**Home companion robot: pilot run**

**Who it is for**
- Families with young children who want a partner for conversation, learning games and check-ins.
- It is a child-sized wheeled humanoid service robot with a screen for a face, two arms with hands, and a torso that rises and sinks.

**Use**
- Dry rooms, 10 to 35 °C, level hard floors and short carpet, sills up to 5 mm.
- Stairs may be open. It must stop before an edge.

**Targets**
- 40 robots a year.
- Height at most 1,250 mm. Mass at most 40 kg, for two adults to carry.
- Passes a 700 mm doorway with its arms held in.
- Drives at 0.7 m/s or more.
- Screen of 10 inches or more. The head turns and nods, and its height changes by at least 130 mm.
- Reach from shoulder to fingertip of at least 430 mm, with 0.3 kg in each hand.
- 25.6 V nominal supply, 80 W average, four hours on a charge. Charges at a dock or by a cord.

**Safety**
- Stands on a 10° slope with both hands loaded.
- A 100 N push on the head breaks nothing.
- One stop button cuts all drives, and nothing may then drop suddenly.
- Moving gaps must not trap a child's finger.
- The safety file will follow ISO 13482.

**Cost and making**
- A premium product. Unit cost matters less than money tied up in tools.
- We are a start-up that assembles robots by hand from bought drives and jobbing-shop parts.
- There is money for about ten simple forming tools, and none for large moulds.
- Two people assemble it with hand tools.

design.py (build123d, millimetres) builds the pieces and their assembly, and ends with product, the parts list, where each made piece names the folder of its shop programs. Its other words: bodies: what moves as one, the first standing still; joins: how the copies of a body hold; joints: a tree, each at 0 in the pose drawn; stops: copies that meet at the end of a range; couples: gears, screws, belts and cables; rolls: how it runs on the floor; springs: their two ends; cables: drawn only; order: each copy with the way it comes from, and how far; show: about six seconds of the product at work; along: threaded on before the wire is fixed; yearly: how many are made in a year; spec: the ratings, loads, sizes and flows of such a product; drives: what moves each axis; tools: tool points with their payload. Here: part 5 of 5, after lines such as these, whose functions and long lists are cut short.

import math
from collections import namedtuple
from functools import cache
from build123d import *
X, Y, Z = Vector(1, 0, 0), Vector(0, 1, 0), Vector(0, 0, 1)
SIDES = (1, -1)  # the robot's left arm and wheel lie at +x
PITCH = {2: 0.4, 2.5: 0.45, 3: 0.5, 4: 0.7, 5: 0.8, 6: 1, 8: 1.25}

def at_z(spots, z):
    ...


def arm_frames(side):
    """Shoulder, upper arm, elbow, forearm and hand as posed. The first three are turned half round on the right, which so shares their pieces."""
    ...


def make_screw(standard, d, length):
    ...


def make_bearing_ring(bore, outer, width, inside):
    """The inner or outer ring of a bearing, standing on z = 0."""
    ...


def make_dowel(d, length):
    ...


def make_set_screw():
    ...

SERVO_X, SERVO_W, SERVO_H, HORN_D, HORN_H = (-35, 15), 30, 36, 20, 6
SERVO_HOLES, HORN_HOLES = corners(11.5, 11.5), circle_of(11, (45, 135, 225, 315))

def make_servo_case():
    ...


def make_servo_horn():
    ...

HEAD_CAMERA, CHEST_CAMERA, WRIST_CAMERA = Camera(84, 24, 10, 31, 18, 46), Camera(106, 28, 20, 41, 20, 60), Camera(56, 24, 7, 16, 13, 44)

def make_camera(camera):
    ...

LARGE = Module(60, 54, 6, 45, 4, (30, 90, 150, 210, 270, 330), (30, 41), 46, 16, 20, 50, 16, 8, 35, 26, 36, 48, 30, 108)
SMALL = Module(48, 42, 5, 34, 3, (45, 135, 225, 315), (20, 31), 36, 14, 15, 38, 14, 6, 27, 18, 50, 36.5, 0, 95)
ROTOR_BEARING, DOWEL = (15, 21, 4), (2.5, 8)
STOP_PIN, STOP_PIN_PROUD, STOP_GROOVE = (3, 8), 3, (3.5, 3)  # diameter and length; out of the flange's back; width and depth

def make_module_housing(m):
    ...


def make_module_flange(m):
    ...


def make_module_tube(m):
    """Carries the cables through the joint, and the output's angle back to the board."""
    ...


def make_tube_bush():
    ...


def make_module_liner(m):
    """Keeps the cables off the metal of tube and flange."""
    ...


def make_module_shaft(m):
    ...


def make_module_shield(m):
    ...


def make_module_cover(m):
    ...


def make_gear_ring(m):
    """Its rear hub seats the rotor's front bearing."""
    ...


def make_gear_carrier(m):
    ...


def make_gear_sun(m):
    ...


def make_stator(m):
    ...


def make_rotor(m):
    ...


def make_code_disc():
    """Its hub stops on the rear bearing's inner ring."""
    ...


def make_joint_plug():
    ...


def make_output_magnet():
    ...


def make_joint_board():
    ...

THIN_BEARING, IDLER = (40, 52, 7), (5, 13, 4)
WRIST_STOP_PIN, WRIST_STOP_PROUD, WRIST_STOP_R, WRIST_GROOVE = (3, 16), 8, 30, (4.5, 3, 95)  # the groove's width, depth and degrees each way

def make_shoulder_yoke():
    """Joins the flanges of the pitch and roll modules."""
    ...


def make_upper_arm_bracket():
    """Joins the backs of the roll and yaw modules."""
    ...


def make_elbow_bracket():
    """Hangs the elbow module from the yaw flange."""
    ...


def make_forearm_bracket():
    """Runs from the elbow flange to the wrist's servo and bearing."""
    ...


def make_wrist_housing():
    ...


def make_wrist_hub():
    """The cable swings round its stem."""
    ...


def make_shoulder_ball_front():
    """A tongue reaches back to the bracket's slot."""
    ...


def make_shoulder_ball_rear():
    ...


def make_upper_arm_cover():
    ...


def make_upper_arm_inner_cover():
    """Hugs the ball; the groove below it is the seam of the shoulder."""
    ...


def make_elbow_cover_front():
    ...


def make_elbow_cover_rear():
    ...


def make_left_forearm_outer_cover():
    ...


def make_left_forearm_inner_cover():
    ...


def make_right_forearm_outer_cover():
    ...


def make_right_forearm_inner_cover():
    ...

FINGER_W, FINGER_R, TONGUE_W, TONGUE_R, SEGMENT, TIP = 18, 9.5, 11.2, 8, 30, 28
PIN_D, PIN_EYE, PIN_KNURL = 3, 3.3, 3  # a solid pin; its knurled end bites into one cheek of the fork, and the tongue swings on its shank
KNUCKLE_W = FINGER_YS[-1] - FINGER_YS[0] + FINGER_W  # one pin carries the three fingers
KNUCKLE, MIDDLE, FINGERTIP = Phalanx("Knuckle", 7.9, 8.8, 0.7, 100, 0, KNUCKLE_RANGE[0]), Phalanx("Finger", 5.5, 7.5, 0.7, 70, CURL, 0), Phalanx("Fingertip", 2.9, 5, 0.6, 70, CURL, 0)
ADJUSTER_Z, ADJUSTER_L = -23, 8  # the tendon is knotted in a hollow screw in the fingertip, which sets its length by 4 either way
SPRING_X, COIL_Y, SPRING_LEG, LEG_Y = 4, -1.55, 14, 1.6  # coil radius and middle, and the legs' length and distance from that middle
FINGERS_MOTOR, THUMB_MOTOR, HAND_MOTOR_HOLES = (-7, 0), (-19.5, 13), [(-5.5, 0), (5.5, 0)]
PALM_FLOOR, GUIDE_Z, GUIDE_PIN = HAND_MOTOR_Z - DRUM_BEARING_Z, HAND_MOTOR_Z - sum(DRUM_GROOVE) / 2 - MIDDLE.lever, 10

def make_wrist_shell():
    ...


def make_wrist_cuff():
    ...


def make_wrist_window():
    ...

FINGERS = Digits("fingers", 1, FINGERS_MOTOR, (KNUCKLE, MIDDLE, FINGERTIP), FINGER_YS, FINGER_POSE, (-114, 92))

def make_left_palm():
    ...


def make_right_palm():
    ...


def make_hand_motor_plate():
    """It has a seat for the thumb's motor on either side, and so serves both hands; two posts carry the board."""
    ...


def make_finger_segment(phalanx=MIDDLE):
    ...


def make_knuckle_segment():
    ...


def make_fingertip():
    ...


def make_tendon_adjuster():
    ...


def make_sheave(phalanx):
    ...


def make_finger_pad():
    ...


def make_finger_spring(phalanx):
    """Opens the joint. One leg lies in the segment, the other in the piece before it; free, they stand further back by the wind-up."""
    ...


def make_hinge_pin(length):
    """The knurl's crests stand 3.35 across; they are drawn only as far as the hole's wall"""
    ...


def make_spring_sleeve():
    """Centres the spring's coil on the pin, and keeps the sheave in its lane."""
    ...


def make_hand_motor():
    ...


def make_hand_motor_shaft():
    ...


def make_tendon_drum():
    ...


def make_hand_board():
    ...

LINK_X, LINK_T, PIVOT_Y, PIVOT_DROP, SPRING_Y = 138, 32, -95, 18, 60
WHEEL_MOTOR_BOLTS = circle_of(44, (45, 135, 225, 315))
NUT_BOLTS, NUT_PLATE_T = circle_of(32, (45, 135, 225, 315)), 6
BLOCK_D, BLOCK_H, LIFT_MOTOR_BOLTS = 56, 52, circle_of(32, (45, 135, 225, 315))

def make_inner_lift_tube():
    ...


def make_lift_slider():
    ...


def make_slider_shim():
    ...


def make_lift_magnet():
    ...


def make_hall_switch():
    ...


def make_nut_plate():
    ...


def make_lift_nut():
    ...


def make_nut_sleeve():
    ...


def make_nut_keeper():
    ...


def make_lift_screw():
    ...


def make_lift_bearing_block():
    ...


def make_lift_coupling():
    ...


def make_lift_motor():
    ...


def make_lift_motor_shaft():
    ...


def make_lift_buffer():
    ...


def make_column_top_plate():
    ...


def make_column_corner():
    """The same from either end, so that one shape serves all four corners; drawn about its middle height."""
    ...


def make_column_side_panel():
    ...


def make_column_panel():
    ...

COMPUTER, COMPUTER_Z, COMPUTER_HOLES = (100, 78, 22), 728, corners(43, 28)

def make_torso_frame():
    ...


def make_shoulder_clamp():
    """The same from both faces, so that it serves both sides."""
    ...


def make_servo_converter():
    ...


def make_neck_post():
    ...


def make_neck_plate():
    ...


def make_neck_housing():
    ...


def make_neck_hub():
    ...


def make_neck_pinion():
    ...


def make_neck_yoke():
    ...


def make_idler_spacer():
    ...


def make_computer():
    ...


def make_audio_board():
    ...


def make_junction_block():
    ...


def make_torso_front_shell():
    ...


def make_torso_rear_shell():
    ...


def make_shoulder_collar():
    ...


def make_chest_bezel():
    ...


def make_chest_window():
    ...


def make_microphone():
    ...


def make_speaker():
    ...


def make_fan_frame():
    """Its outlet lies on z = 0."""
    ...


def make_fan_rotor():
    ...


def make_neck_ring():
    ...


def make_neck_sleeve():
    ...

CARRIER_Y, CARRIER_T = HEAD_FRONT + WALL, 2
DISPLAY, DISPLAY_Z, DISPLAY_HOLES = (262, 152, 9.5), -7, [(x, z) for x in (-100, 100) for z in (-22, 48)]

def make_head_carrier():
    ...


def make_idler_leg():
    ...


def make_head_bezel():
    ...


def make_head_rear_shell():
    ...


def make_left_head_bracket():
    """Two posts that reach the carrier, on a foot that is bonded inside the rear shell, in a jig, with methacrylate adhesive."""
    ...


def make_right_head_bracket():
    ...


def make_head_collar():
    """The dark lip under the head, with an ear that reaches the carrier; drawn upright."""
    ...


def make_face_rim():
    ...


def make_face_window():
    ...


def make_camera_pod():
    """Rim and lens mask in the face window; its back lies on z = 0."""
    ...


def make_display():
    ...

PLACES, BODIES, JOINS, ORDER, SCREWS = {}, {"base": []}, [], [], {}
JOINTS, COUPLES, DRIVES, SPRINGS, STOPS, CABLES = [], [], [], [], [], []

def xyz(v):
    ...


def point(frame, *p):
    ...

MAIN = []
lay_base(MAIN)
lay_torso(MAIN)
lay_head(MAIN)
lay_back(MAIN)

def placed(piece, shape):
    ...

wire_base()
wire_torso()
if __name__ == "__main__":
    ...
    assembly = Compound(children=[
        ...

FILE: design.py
        *placed("Inner lift tube", make_inner_lift_tube()),  # Inner lift tube
        *placed("Lift slider", make_lift_slider()),  # Lift slider
        *placed("Slider shim", make_slider_shim()),  # Slider shim
        *placed("Lift magnet", make_lift_magnet()),  # Lift magnet
        *placed("Hall switch", make_hall_switch()),  # Hall switch
        *placed("Nut plate", make_nut_plate()),  # Nut plate
        *placed("Lift nut", make_lift_nut()),  # Lift nut
        *placed("Nut sleeve", make_nut_sleeve()),  # Nut sleeve
        *placed("Nut keeper", make_nut_keeper()),  # Nut keeper
        *placed("Lift screw", make_lift_screw()),  # Lift screw
        *placed("Lift bearing block", make_lift_bearing_block()),  # Lift bearing block
        *placed("Lift bearing outer ring", make_bearing_ring(8, 22, 7, False)),  # Lift bearing outer ring
        *placed("Lift bearing inner ring", make_bearing_ring(8, 22, 7, True)),  # Lift bearing inner ring
        *placed("Lift coupling", make_lift_coupling()),  # Lift coupling
        *placed("Set screw", make_set_screw()),  # Set screw
        *placed("Lift motor", make_lift_motor()),  # Lift motor
        *placed("Lift motor shaft", make_lift_motor_shaft()),  # Lift motor shaft
        *placed("Lift buffer", make_lift_buffer()),  # Lift buffer
        *placed("Column top plate", make_column_top_plate()),  # Column top plate
        *placed("Column rear corner", make_column_corner()),  # Column rear corner
        *placed("Column front corner", make_column_corner()),  # Column front corner
        *placed("Column panel", make_column_panel()),  # Column panel
        *placed("Column side panel", make_column_side_panel()),  # Column side panel
        *placed("Torso frame", make_torso_frame()),  # Torso frame
        *placed("Shoulder clamp", make_shoulder_clamp()),  # Shoulder clamp
        *placed("Servo converter", make_servo_converter()),  # Servo converter
        *placed("Neck post", make_neck_post()),  # Neck post
        *placed("Neck plate", make_neck_plate()),  # Neck plate
        *placed("Neck housing", make_neck_housing()),  # Neck housing
        *placed("Thin bearing outer ring", make_bearing_ring(*THIN_BEARING, False)),  # Thin bearing outer ring
        *placed("Thin bearing inner ring", make_bearing_ring(*THIN_BEARING, True)),  # Thin bearing inner ring
        *placed("Neck hub", make_neck_hub()),  # Neck hub
        *placed("Neck pinion", make_neck_pinion()),  # Neck pinion
        *placed("Servo", make_servo_case()),  # Servo
        *placed("Servo horn", make_servo_horn()),  # Servo horn
        *placed("Computer", make_computer()),  # Computer
        *placed("Junction block", make_junction_block()),  # Junction block
        *placed("Audio board", make_audio_board()),  # Audio board
        *placed("Torso front shell", make_torso_front_shell()),  # Torso front shell
        *placed("Torso rear shell", make_torso_rear_shell()),  # Torso rear shell
        *placed("Shoulder collar", make_shoulder_collar()),  # Shoulder collar
        *placed("Chest bezel", make_chest_bezel()),  # Chest bezel
        *placed("Chest window", make_chest_window()),  # Chest window
        *placed("Chest camera", make_camera(CHEST_CAMERA)),  # Chest camera
        *placed("Head camera", make_camera(HEAD_CAMERA)),  # Head camera
        *placed("Wrist camera", make_camera(WRIST_CAMERA)),  # Wrist camera
        *placed("Microphone", make_microphone()),  # Microphone
        *placed("Speaker", make_speaker()),  # Speaker
        *placed("Fan frame", make_fan_frame()),  # Fan frame
        *placed("Fan rotor", make_fan_rotor()),  # Fan rotor
        *placed("Neck ring", make_neck_ring()),  # Neck ring
        *placed("Neck sleeve", make_neck_sleeve()),  # Neck sleeve
        *placed("Neck yoke", make_neck_yoke()),  # Neck yoke
        *placed("Idler spacer", make_idler_spacer()),  # Idler spacer
        *placed("Idler bearing outer ring", make_bearing_ring(*IDLER, False)),  # Idler bearing outer ring
        *placed("Idler bearing inner ring", make_bearing_ring(*IDLER, True)),  # Idler bearing inner ring
        *placed("Head carrier", make_head_carrier()),  # Head carrier
        *placed("Idler leg", make_idler_leg()),  # Idler leg
        *placed("Head collar", make_head_collar()),  # Head collar
        *placed("Head bezel", make_head_bezel()),  # Head bezel
        *placed("Head rear shell", make_head_rear_shell()),  # Head rear shell
        *placed("Left head bracket", make_left_head_bracket()),  # Left head bracket
        *placed("Right head bracket", make_right_head_bracket()),  # Right head bracket
        *placed("Face rim", make_face_rim()),  # Face rim
        *placed("Face window", make_face_window()),  # Face window
        *placed("Camera pod", make_camera_pod()),  # Camera pod
        *placed("Display", make_display()),  # Display
        *placed("Module 60 housing", make_module_housing(LARGE)),  # Module 60 housing
        *placed("Module 60 flange", make_module_flange(LARGE)),  # Module 60 flange
        *placed("Module 60 tube", make_module_tube(LARGE)),  # Module 60 tube
        *placed("Module 60 rotor shaft", make_module_shaft(LARGE)),  # Module 60 rotor shaft
        *placed("Module 60 shield", make_module_shield(LARGE)),  # Module 60 shield
        *placed("Module 60 cover", make_module_cover(LARGE)),  # Module 60 cover
        *placed("Module 60 liner", make_module_liner(LARGE)),  # Module 60 liner
        *placed("Module 60 output bearing outer ring", make_bearing_ring(*LARGE.bearing, 5, False)),  # Module 60 output bearing outer ring
        *placed("Module 60 output bearing inner ring", make_bearing_ring(*LARGE.bearing, 5, True)),  # Module 60 output bearing inner ring
        *placed("Module 60 ring gear", make_gear_ring(LARGE)),  # Module 60 ring gear
        *placed("Module 60 carrier", make_gear_carrier(LARGE)),  # Module 60 carrier
        *placed("Module 60 sun gear", make_gear_sun(LARGE)),  # Module 60 sun gear
        *placed("Module 60 stator", make_stator(LARGE)),  # Module 60 stator
        *placed("Module 60 rotor", make_rotor(LARGE)),  # Module 60 rotor
        *placed("Module 48 housing", make_module_housing(SMALL)),  # Module 48 housing
        *placed("Module 48 flange", make_module_flange(SMALL)),  # Module 48 flange
        *placed("Module 48 tube", make_module_tube(SMALL)),  # Module 48 tube
        *placed("Module 48 rotor shaft", make_module_shaft(SMALL)),  # Module 48 rotor shaft
        *placed("Module 48 shield", make_module_shield(SMALL)),  # Module 48 shield
        *placed("Module 48 cover", make_module_cover(SMALL)),  # Module 48 cover
        *placed("Module 48 liner", make_module_liner(SMALL)),  # Module 48 liner
        *placed("Module 48 output bearing outer ring", make_bearing_ring(*SMALL.bearing, 5, False)),  # Module 48 output bearing outer ring
        *placed("Module 48 output bearing inner ring", make_bearing_ring(*SMALL.bearing, 5, True)),  # Module 48 output bearing inner ring
        *placed("Module 48 ring gear", make_gear_ring(SMALL)),  # Module 48 ring gear
        *placed("Module 48 carrier", make_gear_carrier(SMALL)),  # Module 48 carrier
        *placed("Module 48 sun gear", make_gear_sun(SMALL)),  # Module 48 sun gear
        *placed("Module 48 stator", make_stator(SMALL)),  # Module 48 stator
        *placed("Module 48 rotor", make_rotor(SMALL)),  # Module 48 rotor
        *placed("Rotor bearing outer ring", make_bearing_ring(*ROTOR_BEARING, False)),  # Rotor bearing outer ring
        *placed("Rotor bearing inner ring", make_bearing_ring(*ROTOR_BEARING, True)),  # Rotor bearing inner ring
        *placed("Rotor code disc", make_code_disc()),  # Rotor code disc
        *placed("Tube bush", make_tube_bush()),  # Tube bush
        *placed("Dowel 2.5x8", make_dowel(*DOWEL)),  # Dowel 2.5x8
        *placed("Dowel 3x10", make_dowel(PIN_D, GUIDE_PIN)),  # Dowel 3x10
        *placed("Stop pin 3x8", make_dowel(*STOP_PIN)),  # Stop pin 3x8
        *placed("Stop pin 3x16", make_dowel(*WRIST_STOP_PIN)),  # Stop pin 3x16
        *placed("Joint plug", make_joint_plug()),  # Joint plug
        *placed("Output magnet", make_output_magnet()),  # Output magnet
        *placed("Joint board", make_joint_board()),  # Joint board
        *placed("Shoulder yoke", make_shoulder_yoke()),  # Shoulder yoke
        *placed("Upper arm bracket", make_upper_arm_bracket()),  # Upper arm bracket
        *placed("Elbow bracket", make_elbow_bracket()),  # Elbow bracket
        *placed("Forearm bracket", make_forearm_bracket()),  # Forearm bracket
        *placed("Wrist housing", make_wrist_housing()),  # Wrist housing
        *placed("Wrist hub", make_wrist_hub()),  # Wrist hub
        *placed("Tendon drum", make_tendon_drum()),  # Tendon drum
        *placed("Shoulder ball front", make_shoulder_ball_front()),  # Shoulder ball front
        *placed("Shoulder ball rear", make_shoulder_ball_rear()),  # Shoulder ball rear
        *placed("Upper arm inner cover", make_upper_arm_inner_cover()),  # Upper arm inner cover
        *placed("Elbow cover front", make_elbow_cover_front()),  # Elbow cover front
        *placed("Elbow cover rear", make_elbow_cover_rear()),  # Elbow cover rear
        *placed("Wrist shell", make_wrist_shell()),  # Wrist shell
        *placed("Upper arm cover", make_upper_arm_cover()),  # Upper arm cover
        *placed("Left forearm outer cover", make_left_forearm_outer_cover()),  # Left forearm outer cover
        *placed("Left forearm inner cover", make_left_forearm_inner_cover()),  # Left forearm inner cover
        *placed("Right forearm outer cover", make_right_forearm_outer_cover()),  # Right forearm outer cover
        *placed("Right forearm inner cover", make_right_forearm_inner_cover()),  # Right forearm inner cover
        *placed("Wrist cuff", make_wrist_cuff()),  # Wrist cuff
        *placed("Wrist window", make_wrist_window()),  # Wrist window
        *placed("Left palm", make_left_palm()),  # Left palm
        *placed("Right palm", make_right_palm()),  # Right palm
        *placed("Knuckle segment", make_knuckle_segment()),  # Knuckle segment
        *placed("Finger segment", make_finger_segment()),  # Finger segment
        *placed("Fingertip", make_fingertip()),  # Fingertip
        *placed("Finger pad", make_finger_pad()),  # Finger pad
        *placed("Knuckle spring", make_finger_spring(KNUCKLE)),  # Knuckle spring
        *placed("Finger spring", make_finger_spring(MIDDLE)),  # Finger spring
        *placed("Fingertip spring", make_finger_spring(FINGERTIP)),  # Fingertip spring
        *placed("Knuckle sheave", make_sheave(KNUCKLE)),  # Knuckle sheave
        *placed("Finger sheave", make_sheave(MIDDLE)),  # Finger sheave
        *placed("Fingertip sheave", make_sheave(FINGERTIP)),  # Fingertip sheave
        *placed("Tendon adjuster", make_tendon_adjuster()),  # Tendon adjuster
        *placed("Spring sleeve", make_spring_sleeve()),  # Spring sleeve
        *placed("Finger pin", make_hinge_pin(FINGER_W)),  # Finger pin
        *placed("Knuckle pin", make_hinge_pin(KNUCKLE_W)),  # Knuckle pin
        *placed("Hand motor plate", make_hand_motor_plate()),  # Hand motor plate
        *placed("Hand motor", make_hand_motor()),  # Hand motor
        *placed("Hand motor shaft", make_hand_motor_shaft()),  # Hand motor shaft
        *placed("Hand board", make_hand_board()),  # Hand board
        *placed("Cap screw M2x5", make_screw("ISO4762", 2, 5)),  # Cap screw M2x5
        *placed("Cap screw M2x6", make_screw("ISO4762", 2, 6)),  # Cap screw M2x6
        *placed("Cap screw M2.5x6", make_screw("ISO4762", 2.5, 6)),  # Cap screw M2.5x6
        *placed("Cap screw M2.5x8", make_screw("ISO4762", 2.5, 8)),  # Cap screw M2.5x8
        *placed("Cap screw M2.5x10", make_screw("ISO4762", 2.5, 10)),  # Cap screw M2.5x10
        *placed("Cap screw M2.5x16", make_screw("ISO4762", 2.5, 16)),  # Cap screw M2.5x16
        *placed("Cap screw M3x6", make_screw("ISO4762", 3, 6)),  # Cap screw M3x6
        *placed("Cap screw M3x8", make_screw("ISO4762", 3, 8)),  # Cap screw M3x8
        *placed("Cap screw M3x10", make_screw("ISO4762", 3, 10)),  # Cap screw M3x10
        *placed("Cap screw M3x20", make_screw("ISO4762", 3, 20)),  # Cap screw M3x20
        *placed("Cap screw M3x30", make_screw("ISO4762", 3, 30)),  # Cap screw M3x30
        *placed("Cap screw M4x6", make_screw("ISO4762", 4, 6)),  # Cap screw M4x6
        *placed("Cap screw M4x10", make_screw("ISO4762", 4, 10)),  # Cap screw M4x10
        *placed("Cap screw M4x12", make_screw("ISO4762", 4, 12)),  # Cap screw M4x12
        *placed("Cap screw M4x14", make_screw("ISO4762", 4, 14)),  # Cap screw M4x14
        *placed("Cap screw M4x40", make_screw("ISO4762", 4, 40)),  # Cap screw M4x40
        *placed("Cap screw M4x45", make_screw("ISO4762", 4, 45)),  # Cap screw M4x45
        *placed("Cap screw M5x12", make_screw("ISO4762", 5, 12)),  # Cap screw M5x12
        *placed("Cap screw M5x16", make_screw("ISO4762", 5, 16)),  # Cap screw M5x16
        *placed("Cap screw M5x30", make_screw("ISO4762", 5, 30)),  # Cap screw M5x30
        *placed("Cap screw M6x16", make_screw("ISO4762", 6, 16)),  # Cap screw M6x16
        *placed("Cap screw M8x20", make_screw("ISO4762", 8, 20)),  # Cap screw M8x20
        *placed("Button screw M2.5x6", make_screw("ISO7380", 2.5, 6)),  # Button screw M2.5x6
        *placed("Button screw M2.5x8", make_screw("ISO7380", 2.5, 8)),  # Button screw M2.5x8
        *placed("Button screw M2.5x16", make_screw("ISO7380", 2.5, 16)),  # Button screw M2.5x16
        *placed("Button screw M2.5x20", make_screw("ISO7380", 2.5, 20)),  # Button screw M2.5x20
        *placed("Button screw M3x6", make_screw("ISO7380", 3, 6)),  # Button screw M3x6
        *placed("Button screw M3x8", make_screw("ISO7380", 3, 8)),  # Button screw M3x8
        *placed("Button screw M3x10", make_screw("ISO7380", 3, 10)),  # Button screw M3x10
        *placed("Button screw M3x12", make_screw("ISO7380", 3, 12)),  # Button screw M3x12
        *placed("Button screw M4x8", make_screw("ISO7380", 4, 8)),  # Button screw M4x8
        *placed("Button screw M4x12", make_screw("ISO7380", 4, 12)),  # Button screw M4x12
        *placed("Button screw M4x30", make_screw("ISO7380", 4, 30)),  # Button screw M4x30
        *placed("Button screw M5x12", make_screw("ISO7380", 5, 12)),  # Button screw M5x12
        *placed("Button screw M5x16", make_screw("ISO7380", 5, 16)),  # Button screw M5x16
        *placed("Button screw M5x30", make_screw("ISO7380", 5, 30)),  # Button screw M5x30
        *placed("Button screw M6x12", make_screw("ISO7380", 6, 12)),  # Button screw M6x12
        *placed("Button screw M6x16", make_screw("ISO7380", 6, 16)),  # Button screw M6x16
        *placed("Button screw M8x16", make_screw("ISO7380", 8, 16)),  # Button screw M8x16
        *placed("Tapping screw 2.2x6.5", make_screw("TAPPING", 2.2, 6.5)),  # Tapping screw 2.2x6.5
        *placed("Tapping screw 2.9x9.5", make_screw("TAPPING", 2.9, 9.5)),  # Tapping screw 2.9x9.5
        *placed("Tapping screw 2.9x13", make_screw("TAPPING", 2.9, 13)),  # Tapping screw 2.9x13
        *placed("Tapping screw 2.9x19", make_screw("TAPPING", 2.9, 19)),  # Tapping screw 2.9x19
        *placed("Tapping screw 2.9x22", make_screw("TAPPING", 2.9, 22)),  # Tapping screw 2.9x22
    ])

CREAM, DARK, HAND, GLOSS = "#eadfd5 paint", "#3c3c3c paint", "#2a2a2a plastic", "#111111 paint"
BLACK, PANE, LENS, BARE = "#1a1a1a plastic", "#050505 plastic", "#23262e plastic", "aluminium"
ALLOY, STRONG, SHEET = "aluminium 6061-T6", "aluminium 7075-T6", "aluminium 5052-H32"
CASTOR = "low swivel castor with a 50 x 18 polyurethane wheel, 61 high, trail 15, M8 stem, 40 kg"
EXHAUST_FAN = "exhaust fan 50 x 15, 12 V 1.2 W"
STOP_BUTTON = "stop button for a 22 mm hole, 48 mm mushroom, latching, twist to release, 2 NC, 24 V 3 A"
WHEEL_MOTOR = "brushless planetary gear motor 24 V 60 W, 30:1, 75 rpm, 4 N m, hollow output, with encoder and power-off brake"
LIFT_MOTOR = "planetary gear motor 42 mm, 24 V, 6:1, 500 rpm, 0.6 N m, with encoder and power-off brake"
LEAD_SCREW = "lead screw Tr12 x 3 with machined end and flanged bronze nut"
SERVO = "CAN bus servo 12 V, 200:1, 2 N m, with absolute encoder"
HAND_MOTOR = "planetary gear motor 16 mm, 12 V, 50 rpm, 0.35 N m, with encoder, 60 long"
LARGE_GEARS, SMALL_GEARS = (f"hollow compound planetary reducer (Wolfrom) {m.gear_d} mm, {m.ratio}:1" for m in (LARGE, SMALL))
LARGE_MOTOR, SMALL_MOTOR = "frameless torque motor 50 x 8, 24 V, 0.3 N m", "frameless torque motor 38 x 6, 24 V, 0.1 N m"


def made(name, material, finish, folder=None):
    return {"folder": folder or name.lower().replace(" ", "_"), "material": material, "finish": finish}


def bought(name, material, finish, grams, **more):
    return {"bought": name, "material": material, "finish": finish, "grams": grams, **more}


def thread(d, start, way, pitch=None, male=False):
    return {"male": male, "d": d, "pitch": pitch or PITCH[d], "from": xyz(start), "to": xyz(Vector(start) + way)}


def tapped(d, starts, way):
    return [thread(d, s, way) for s in starts]


def camera_threads(camera):
    return tapped(2.5, [(s * camera.screws / 2, 0, 0) for s in SIDES], Y * -5)


PIECES = {
    "Chassis plate": made("Chassis plate", "mild steel S235", "zinc steel"),
    "Service tray": made("Service tray", "mild steel S235", "zinc steel"),
    "Deck plate": made("Deck plate", SHEET, BARE),
    "Chassis post": made("Chassis post", ALLOY, BARE),
    "Battery strap": made("Battery strap", SHEET, BARE),
    "Skirt spacer": bought("aluminium spacer tube 4.3 x 10, cut to 21.7", "aluminium", BARE, 4),
    "Battery pad": bought("self-adhesive foam strip 150 x 30 x 6", "foam", "black rubber", 3),
    "Cable clip": bought("nylon P-clip 8 mm, 10 wide, M4, black", "PA6", BLACK, 0.8, flexible=True),
    "Board spacer": bought("aluminium spacer 3.2 x 6 x 15", "aluminium", BARE, 1),
    "Battery": bought("lithium iron phosphate battery pack 25.6 V 15 Ah with protection board and thermistor", "cells in a plastic case", "blue plastic", 3300),
    "Power board": made("Power board", "FR4", "green"),
    "Motor driver": bought("motor driver 24 V 8 A with CAN, encoder and limit switch inputs and brake output", "aluminium and FR4", BLACK, 85),
    "Castor stem": bought(CASTOR, "zinc steel", "zinc steel", 18, threads=[thread(8, (0, 0, 0), Z * 15, male=True)]),
    "Castor hood": bought(CASTOR, "steel", "blackened steel", 40),
    "Castor wheels": bought(CASTOR, "PA6", BLACK, 40),
    "Nut M3": {"bought": "ISO4032 M3"},
    "Nut M5": {"bought": "ISO4032 M5"},
    "Nut M8": {"bought": "ISO4032 M8"},
    "Grommet 12x4": bought("rubber grommet for a 12 mm hole in 4 mm plate", "rubber", "black rubber", 1),
    "Grommet 12x5": bought("rubber grommet for a 12 mm hole in 5 mm plate", "rubber", "black rubber", 1),
    "Grommet 24x5": bought("rubber grommet for a 24 mm hole in 5 mm plate", "rubber", "black rubber", 2.5),
    "Grommet 24x3": bought("rubber grommet for a 24 mm hole in 3 mm plate", "rubber", "black rubber", 2),
    "Cliff sensor": bought("time-of-flight cliff sensor, 18 degree cone, 100 readings a second, 5 V, RS-485 with its own address", "plastic", BLACK, 4),
    "Cliff sensor holder": made("Cliff sensor holder", "PA12", BLACK),
    "Pivot bracket": made("Pivot bracket", "mild steel S235", "zinc steel"),
    "Swing link": made("Swing link", ALLOY, BARE),
    "Right swing link": made("Right swing link", ALLOY, BARE),
    "Pivot bush": bought("flanged bush ISO 2795 10 x 16 x 10, sintered bronze", "sintered bronze", "bronze", 12),
    "Pivot pin": made("Pivot pin", "free-cutting steel 11SMnPb30", "steel"),
    "Pivot clip": {"bought": "DIN6799 8"},
    "Spring post": made("Spring post", "free-cutting steel 11SMnPb30", "steel"),
    "Spring washer": made("Spring washer", ALLOY, BARE),
    "Bearing spacer": made("Bearing spacer", ALLOY, BARE),
    "Wheel spring": made("Wheel spring", "spring steel", "steel"),
    "Wheel bearing outer ring": {"bought": "BEARING 6002"},
    "Wheel bearing inner ring": {"bought": "BEARING 6002"},
    "Wheel axle": made("Wheel axle", "steel C45", "steel"),
    "Axle circlip": bought("shaft circlip DIN 471 15 x 1", "spring steel", "blackened steel", 0.7, flexible=True),
    "Wheel gearmotor": bought(WHEEL_MOTOR, "steel and aluminium", "blackened steel", 950, threads=tapped(4, [(LINK_X, y, z) for y, z in WHEEL_MOTOR_BOLTS], X * -10)),
    "Wheel gearmotor output": bought(WHEEL_MOTOR, "steel", "steel", 45),
    "Wheel hub": made("Wheel hub", "PA6-GF30", "#3c3c3c plastic"),
    "Tyre": made("Tyre", "rubber NR", "#2b2b2b rubber"),
    "Hub washer": bought("large washer 6.4 x 24 x 2", "steel", "zinc steel", 6),
    "Wheel cap": made("Wheel cap", "PA12", DARK),
    "Cap pad": bought("self-adhesive foam dot 20 x 10", "foam", "black rubber", 0.3),
    "Base shell": made("Base shell", "ABS", "#eadfd5 plastic"),
    "Skirt": made("Skirt", "ABS", "#3c3c3c plastic"),
    "Wheel well": made("Wheel well", "PA12", BLACK),
    "Front sensor bar": made("Front sensor bar", "PA12", GLOSS),
    "Rear sensor bar": made("Rear sensor bar", "PA12", GLOSS),
    "Range sensor": bought("optical range sensor 19 mm, 5 V, RS-485 with its own address", "plastic and glass", LENS, 8),
    "Floor sensor": bought("time-of-flight range sensor 19 mm, 4 degree beam, 2 m, 100 readings a second, 5 V, RS-485 with its own address", "plastic and glass", LENS, 8),
    "Rear bumper": made("Rear bumper", "PA12", DARK),
    "Charge contact": bought("charging contact plate 30 x 18, 10 A, M6 stud", "brass", "blackened steel", 11, threads=[thread(6, (0, 0, 0), Z * -12, male=True)]),
    "Stop button": bought(STOP_BUTTON, "plastic", BLACK, 25, threads=[thread(22, (0, 0, 0), Z * -10, 1, True)]),
    "Stop button head": bought(STOP_BUTTON, "plastic", "#3c3c3c plastic", 15),
    "Charge socket": bought("DC panel socket 16 mm, 5.5 x 2.1, 30 V 5 A", "plastic and brass", BLACK, 8, threads=[thread(16, (0, 0, 0), Z * -10, 1, True)]),
    "Power switch": bought("latching push switch 16 mm, 24 V 3 A", "plastic", BLACK, 10, threads=[thread(16, (0, 0, 0), Z * -10, 1, True)]),
    "Panel nut M6": bought("panel nut M6 x 1", "brass", "nickel", 1, threads=[thread(6, (0, 0, 0), Z * 3, 1)]),
    "Panel nut M16": bought("panel nut M16 x 1", "brass", "nickel", 3, threads=[thread(16, (0, 0, 0), Z * 3, 1)]),
    "Panel nut M22": bought("panel nut M22 x 1", "brass", "nickel", 4, threads=[thread(22, (0, 0, 0), Z * 3, 1)]),
    "Deck ring": made("Deck ring", "PA12", DARK),
    "Lidar": bought("solid-state lidar, 100 degrees wide, 5 V, UART", "plastic and glass", LENS, 50),
    "Outer lift tube": made("Outer lift tube", "aluminium 6063-T6", BARE),
    "Inner lift tube": made("Inner lift tube", "aluminium 6063-T6", BARE),
    "Lift slider": made("Lift slider", "acetal (POM)", "white plastic"),
    "Slider shim": made("Slider shim", "stainless steel 304", "steel"),
    "Lift magnet": bought("disc magnet 8 x 3", "neodymium", "nickel", 1.1),

    "Hall switch": bought("self-adhesive Hall switch 20 x 8 x 6, 5 to 24 V, with lead", "plastic", BLACK, 3),
    "Nut plate": made("Nut plate", SHEET, BARE),
    "Lift nut": bought(LEAD_SCREW, "bronze", "bronze", 95, threads=tapped(4, at_z(NUT_BOLTS, 0), Z * -5)),
    "Nut sleeve": bought("steel spacer tube 4.2 x 6, cut to 6.5", "steel", "zinc steel", 0.7),
    "Nut keeper": made("Nut keeper", SHEET, BARE),
    "Lift screw": bought(LEAD_SCREW, "steel", "steel", 150),
    "Lift bearing block": made("Lift bearing block", ALLOY, BARE),
    "Lift bearing outer ring": bought("angular contact ball bearing 708, 8 x 22 x 7", "bearing steel", "ground steel", 8),
    "Lift bearing inner ring": bought("angular contact ball bearing 708, 8 x 22 x 7", "bearing steel", "ground steel", 4),
    "Lift coupling": made("Lift coupling", "free-cutting steel 11SMnPb30", "steel"),
    "Set screw": {"bought": "ISO4026 M4x5"},
    "Lift motor": bought(LIFT_MOTOR, "steel", "steel", 690, threads=tapped(4, at_z(LIFT_MOTOR_BOLTS, 0), Z * -8)),
    "Lift motor shaft": bought(LIFT_MOTOR, "steel", "steel", 12),
    "Lift buffer": bought("self-adhesive rubber buffer 12 x 9", "rubber", "black rubber", 1),
    "Column top plate": made("Column top plate", SHEET, BARE),
    "Column rear corner": made("Column rear corner", "PA12", DARK, folder="column_corner"),
    "Column front corner": made("Column front corner", "PA12", CREAM, folder="column_corner"),
    "Column panel": made("Column panel", "PA12", DARK),
    "Column side panel": made("Column side panel", "PA12", DARK),
    "Torso frame": made("Torso frame", SHEET, BARE),
    "Shoulder clamp": made("Shoulder clamp", ALLOY, BARE),
    "Servo converter": bought("step-down converter module 18 to 36 V in, 12 V 15 A out, on a base plate", "aluminium and FR4", BLACK, 65),
    "Neck post": made("Neck post", ALLOY, BARE),
    "Neck plate": made("Neck plate", SHEET, BARE),
    "Neck housing": made("Neck housing", ALLOY, BARE),
    "Thin bearing outer ring": bought("thin section bearing 40 x 52 x 7, radial, 3.4 kN", "bearing steel", "ground steel", 19),
    "Thin bearing inner ring": bought("thin section bearing 40 x 52 x 7, radial, 3.4 kN", "bearing steel", "ground steel", 13),
    "Neck hub": made("Neck hub", ALLOY, BARE),
    "Neck pinion": made("Neck pinion", "acetal (POM)", "white plastic"),
    "Servo": bought(SERVO, "aluminium and plastic", BLACK, 95, threads=tapped(2.5, at_z(SERVO_HOLES, 0), Z * -6)),
    "Servo horn": bought(SERVO, "aluminium", BARE, 6, threads=tapped(2.5, at_z(HORN_HOLES, HORN_H), Z * -5.5)),
    "Computer": bought("single-board computer 12 V 25 W with heat sink and fan", "FR4 and aluminium", "#20452c plastic", 180, threads=tapped(3, [(x, 0, z) for x, z in COMPUTER_HOLES], Y * -5)),
    "Junction block": bought("plug-in distribution block, 32 V, with 16 fused ways: 8 x 4 A, 2 x 3 A, 4 x 2 A, 5 A and 1 A", "plastic and brass", "orange plastic", 45),
    "Audio board": bought("USB audio board, 4 microphones, 2 x 3 W, 5 V", "FR4", "green", 25),
    "Torso front shell": made("Torso front shell", "PA12", CREAM),
    "Torso rear shell": made("Torso rear shell", "PA12", CREAM),
    "Shoulder collar": made("Shoulder collar", "PA12", BLACK),
    "Chest bezel": made("Chest bezel", "PA12", DARK),
    "Chest window": made("Chest window", "acrylic", PANE),
    "Chest camera": bought("stereo depth camera module, chest, USB 5 V", "aluminium and glass", LENS, 75, threads=camera_threads(CHEST_CAMERA)),
    "Head camera": bought("stereo depth camera module, head, USB 5 V", "aluminium and glass", LENS, 35, threads=camera_threads(HEAD_CAMERA)),
    "Wrist camera": bought("stereo depth camera module, wrist, USB 5 V", "aluminium and glass", LENS, 14, threads=camera_threads(WRIST_CAMERA)),
    "Microphone": bought("twin microphone board 23 mm, 3.3 V", "FR4", BLACK, 3),
    "Speaker": bought("loudspeaker 50 x 16, 4 ohm, 3 W", "steel and paper", BLACK, 35),
    "Fan frame": bought(EXHAUST_FAN, "PBT", BLACK, 18.6),
    "Fan rotor": bought(EXHAUST_FAN, "PBT", BLACK, 12.8),
    "Neck ring": made("Neck ring", "PA12", BLACK),
    "Neck sleeve": made("Neck sleeve", "PA12", BLACK),
    "Neck yoke": made("Neck yoke", SHEET, BARE),
    "Idler spacer": bought("spacer sleeve 5.2 x 7.5 x 2", "steel", "steel", 0.4),
    "Idler bearing outer ring": {"bought": "BEARING 695"},
    "Idler bearing inner ring": {"bought": "BEARING 695"},
    "Head carrier": made("Head carrier", SHEET, BARE),
    "Idler leg": made("Idler leg", SHEET, BARE),
    "Head collar": made("Head collar", "PA12", BLACK),
    "Head bezel": made("Head bezel", "PA12", CREAM),
    "Head rear shell": made("Head rear shell", "ABS", "#eadfd5 plastic"),
    "Left head bracket": made("Left head bracket", "PA12", BLACK),
    "Right head bracket": made("Right head bracket", "PA12", BLACK),
    "Face rim": made("Face rim", "PA12", DARK),
    "Face window": made("Face window", "acrylic", PANE),
    "Camera pod": made("Camera pod", "PA12", GLOSS),
    "Display": bought("display module 11.6 inch, HDMI, 12 V 6 W", "glass and steel", BLACK, 400, threads=tapped(3, [(x, CARRIER_Y, z) for x, z in DISPLAY_HOLES], Y * -5)),
    "Module 60 housing": made("Module 60 housing", ALLOY, BARE),
    "Module 60 flange": made("Module 60 flange", ALLOY, BARE),
    "Module 60 tube": made("Module 60 tube", ALLOY, BARE),
    "Module 60 rotor shaft": made("Module 60 rotor shaft", ALLOY, BARE),
    "Module 60 shield": made("Module 60 shield", ALLOY, BARE),
    "Module 60 cover": made("Module 60 cover", ALLOY, BARE),
    "Module 60 liner": bought("polyamide tube 7.9 x 7, 57 long", "PA6", "white plastic", 0.7),
    "Module 60 output bearing outer ring": bought("crossed roller bearing 30 x 41 x 5", "bearing steel", "ground steel", 11),
    "Module 60 output bearing inner ring": bought("crossed roller bearing 30 x 41 x 5", "bearing steel", "ground steel", 8),
    "Module 60 ring gear": bought(LARGE_GEARS, "steel", "steel", 48),
    "Module 60 carrier": bought(LARGE_GEARS, "steel", "blackened steel", 52, threads=tapped(2.5, at_z(LARGE.carrier_bolts, LARGE.gear_z), Z * -5)),
    "Module 60 sun gear": bought(LARGE_GEARS, "steel", "steel", 8),
    "Module 60 stator": bought(LARGE_MOTOR, "laminated steel and copper", "copper", 70),
    "Module 60 rotor": bought(LARGE_MOTOR, "steel with neodymium magnets", "nickel", 30),
    "Module 48 housing": made("Module 48 housing", ALLOY, BARE),
    "Module 48 flange": made("Module 48 flange", ALLOY, BARE),
    "Module 48 tube": made("Module 48 tube", ALLOY, BARE),
    "Module 48 rotor shaft": made("Module 48 rotor shaft", ALLOY, BARE),
    "Module 48 shield": made("Module 48 shield", ALLOY, BARE),
    "Module 48 cover": made("Module 48 cover", ALLOY, BARE),
    "Module 48 liner": bought("polyamide tube 7.9 x 7, 52 long", "PA6", "white plastic", 0.7),
    "Module 48 output bearing outer ring": bought("crossed roller bearing 20 x 31 x 5", "bearing steel", "ground steel", 8),
    "Module 48 output bearing inner ring": bought("crossed roller bearing 20 x 31 x 5", "bearing steel", "ground steel", 6),
    "Module 48 ring gear": bought(SMALL_GEARS, "steel", "steel", 28),
    "Module 48 carrier": bought(SMALL_GEARS, "steel", "blackened steel", 22, threads=tapped(2.5, at_z(SMALL.carrier_bolts, SMALL.gear_z), Z * -5)),
    "Module 48 sun gear": bought(SMALL_GEARS, "steel", "steel", 6),
    "Module 48 stator": bought(SMALL_MOTOR, "laminated steel and copper", "copper", 38),
    "Module 48 rotor": bought(SMALL_MOTOR, "steel with neodymium magnets", "nickel", 16),
    "Rotor bearing outer ring": bought("ball bearing 6702, 15 x 21 x 4", "bearing steel", "ground steel", 2),
    "Rotor bearing inner ring": bought("ball bearing 6702, 15 x 21 x 4", "bearing steel", "ground steel", 1.5),
    "Rotor code disc": bought("reflective encoder code disc 21 x 15 on a hub, 318 lines an inch", "aluminium", "chrome", 0.5),
    "Tube bush": bought("dry-running polymer plain bush 10 x 12 x 4", "acetal (POM)", "grey plastic", 0.2),
    "Dowel 2.5x8": {"bought": "ISO2338 2.5x8"},
    "Dowel 3x10": {"bought": "ISO2338 3x10"},
    "Stop pin 3x8": bought("hardened dowel pin 3 m6 x 8, steel, ISO 8734", "hardened steel, 60 HRC", "ground steel", 0.44),
    "Stop pin 3x16": bought("hardened dowel pin 3 m6 x 16, steel, ISO 8734", "hardened steel, 60 HRC", "ground steel", 0.88),
    "Joint plug": bought("keyed wire-to-wire plug pair, 4 ways, 5 A, with adhesive base", "plastic and brass", "white plastic", 0.8),
    "Output magnet": bought("encoder ring magnet 14 x 10 x 2", "neodymium", "nickel", 1.1),
    "Joint board": made("Joint board", "FR4", "green"),
    "Shoulder yoke": made("Shoulder yoke", STRONG, BARE),
    "Upper arm bracket": made("Upper arm bracket", STRONG, BARE),
    "Elbow bracket": made("Elbow bracket", STRONG, BARE),
    "Forearm bracket": made("Forearm bracket", STRONG, BARE),
    "Wrist housing": made("Wrist housing", ALLOY, BARE),
    "Wrist hub": made("Wrist hub", ALLOY, BARE),
    "Tendon drum": made("Tendon drum", ALLOY, BARE),
    "Shoulder ball front": made("Shoulder ball front", "PA12", DARK),
    "Shoulder ball rear": made("Shoulder ball rear", "PA12", DARK),
    "Upper arm inner cover": made("Upper arm inner cover", "PA12", DARK),
    "Elbow cover front": made("Elbow cover front", "PA12", DARK),
    "Elbow cover rear": made("Elbow cover rear", "PA12", DARK),
    "Wrist shell": made("Wrist shell", "PA12", DARK),
    "Upper arm cover": made("Upper arm cover", "PA12", CREAM),
    "Left forearm outer cover": made("Left forearm outer cover", "PA12", CREAM),
    "Left forearm inner cover": made("Left forearm inner cover", "PA12", CREAM),
    "Right forearm outer cover": made("Right forearm outer cover", "PA12", CREAM),
    "Right forearm inner cover": made("Right forearm inner cover", "PA12", CREAM),
    "Wrist cuff": made("Wrist cuff", "PA12", CREAM),
    "Wrist window": made("Wrist window", "acrylic", PANE),
    "Left palm": made("Left palm", "PA12", HAND),
    "Right palm": made("Right palm", "PA12", HAND),
    "Knuckle segment": made("Knuckle segment", "PA12", HAND),
    "Finger segment": made("Finger segment", "PA12", HAND),
    "Fingertip": made("Fingertip", "PA12", HAND),
    "Finger pad": made("Finger pad", "rubber NBR", "black rubber"),
    **{p.name + " spring": bought(f"torsion spring {p.wire} x {2 * SPRING_X + p.wire}, 4.5 coils, legs {SPRING_LEG}, {180 + p.wind_up - p.lean} degrees free", "spring steel", "steel", 0.4, flexible=True) for p in FINGERS.phalanges},
    **{p.name + " sheave": made(p.name + " sheave", "brass C360", "blackened brass") for p in FINGERS.phalanges},
    "Tendon adjuster": bought("hollow slotted set screw M4 x 8, bore 1", "stainless steel", "steel", 0.6, threads=[thread(4, (0, 0, 0), Z * ADJUSTER_L, -PITCH[4], True)]),
    "Spring sleeve": bought("nylon spacer 3.2 x 6 x 4", "PA6", BLACK, 0.1),
    "Finger pin": bought("knurled hinge pin 3 x 18, ground shank, one end knurled 3.35 x 3", "stainless steel", "ground steel", 1),
    "Knuckle pin": bought("knurled hinge pin 3 x 56, ground shank, one end knurled 3.35 x 3", "stainless steel", "ground steel", 3.1),
    "Hand motor plate": made("Hand motor plate", "PA12", HAND),
    "Hand motor": bought(HAND_MOTOR, "steel", "steel", 58, threads=tapped(2, at_z(HAND_MOTOR_HOLES, 0), Z * -4)),
    "Hand motor shaft": bought(HAND_MOTOR, "steel", "steel", 1),
    "Hand board": made("Hand board", "FR4", "green"),
    **{name: {"bought": f"{standard} {name.split()[-1]}"} for name, (standard, _, _) in SCREWS.items()},
}

product = {
    "name": "Wheeled humanoid home robot",
    "yearly": 40,  # a start-up's pilot run
    "pieces": PIECES,
    "bodies": BODIES,
    # "glue" is retaining compound on metal seats, plastics adhesive on covers, and foam tape that peels under the face window
    # Bearing seats marked "press" are drawn and programmed at the bearing's size; the tool offset brings them to k5 and K7
    # Threads in metal get a removable thread-locker besides
    "joins": JOINS,
    "joints": JOINTS,
    "stops": STOPS,
    "couples": COUPLES,
    "springs": SPRINGS,
    "drives": DRIVES,
    "tools": [{"on": palm, "at": point(arm_frames(side)[4], 0, 0, -275), "payload_kg": 0.3} for palm, side in (("Left palm-1", 1), ("Right palm-1", -1))],
    "rolls": {"along": [0, -1, 0], "wheels": [["left wheel", "Tyre-1"], ["right wheel", "Tyre-2"], *[[f"castor {k} wheels", f"Castor wheels-{k}"] for k in range(1, 5)]]},
    # Rails, all from the 25.6 V 15 Ah pack through the power board's 50 A fuse; the power switch starts the 12 V converter, which holds the relays in:
    #   24 V drives, behind two relays in series that the stop button's two contacts and the watchdog hold in, with a clamp and a precharge that the stop button also cuts.
    #     The controller reads the rail on both sides of the second relay, and so finds a welded contact or a failed precharge:
    #     15 A fuse: three motor drivers (wheels 3.5 A each with their brakes and encoders; lift 2.5 A with its brake, encoder and two Hall switches), by the drives plug and a CAN lead;
    #     15 A fuse for each arm, by that side's riser (2 x 1 mm2 each way; eight ways on the left, ten on the right) to the junction block;
    #       there a 4 A fuse for each of its four joint boards (3.4 A peak, two encoders on each), by a pair of 0.34 mm2 and a 5 A plug of its own;
    #     7.5 A fuse: the servo converter in the torso, by the left riser; its 12 V, 15 A go back to the junction block,
    #       and there by 2 A fuses to four servos (1.4 A peak each) and by 3 A fuses to two hand boards (two motors of 1.1 A each), each on a pair of 0.25 mm2.
    #     The arms have no brakes: released, the second relay lays the rail across 0.33 ohm, so that the motors damp them and they sink slowly
    #   12 V, 5 A converter behind a 5 A fuse, with no motor on it but the fans: relay coils, the 5 V converter, and by the right riser computer and display (5 A fuse) and exhaust fan (1 A)
    #   5 V, 3 A converter: safety controller; lidar on a UART; seven range and two floor sensors on one RS-485 line, six cliff sensors on another, each line read in 10 ms
    #   29 V, 5 A in: charge socket and dock contacts each have leads, a 10 A fuse, a diode and a controller input of their own; the base doesn't drive on its cord
    #   USB from the computer: four cameras, and the audio board with four microphones and the speaker
    #   CAN is one line from hand to hand, by way of both risers and the base, and is terminated in the two hands only
    "cables": CABLES,
    "order": ORDER + MAIN,
    "show": [
        {"move": {"roll": 300, "neck yaw": 35, "left elbow": 45, "right elbow": 45}, "seconds": 1.5},
        {"move": {"right shoulder pitch": 95, "right shoulder roll": 30, "right arm yaw": -45, "right wrist": 60, "right fingers": -100, "right thumb": -60, "neck yaw": -30, "neck pitch": -8}, "seconds": 1.5},
        {"move": {"lift": -120, "left shoulder pitch": 45, "left shoulder roll": 10, "left arm yaw": 20, "left elbow": 20, "left wrist": -70, "left fingers": -100, "left thumb": -60, "right arm yaw": 0, "neck yaw": 15, "neck pitch": 15}, "seconds": 2},
        {"move": {"left fingers": 20, "left thumb": 15, "right fingers": 0, "right thumb": 0, "right shoulder pitch": 30, "right shoulder roll": 0}, "seconds": 1},
        {"move": {"lift": 0, "left elbow": 60, "neck yaw": 0, "neck pitch": 0}, "seconds": 1.5},
    ],
    "spec": {"grams": 30000, "size": [None, None, 1095], "volts": 25.6, "watts": 80, "run_hours": 4},
}
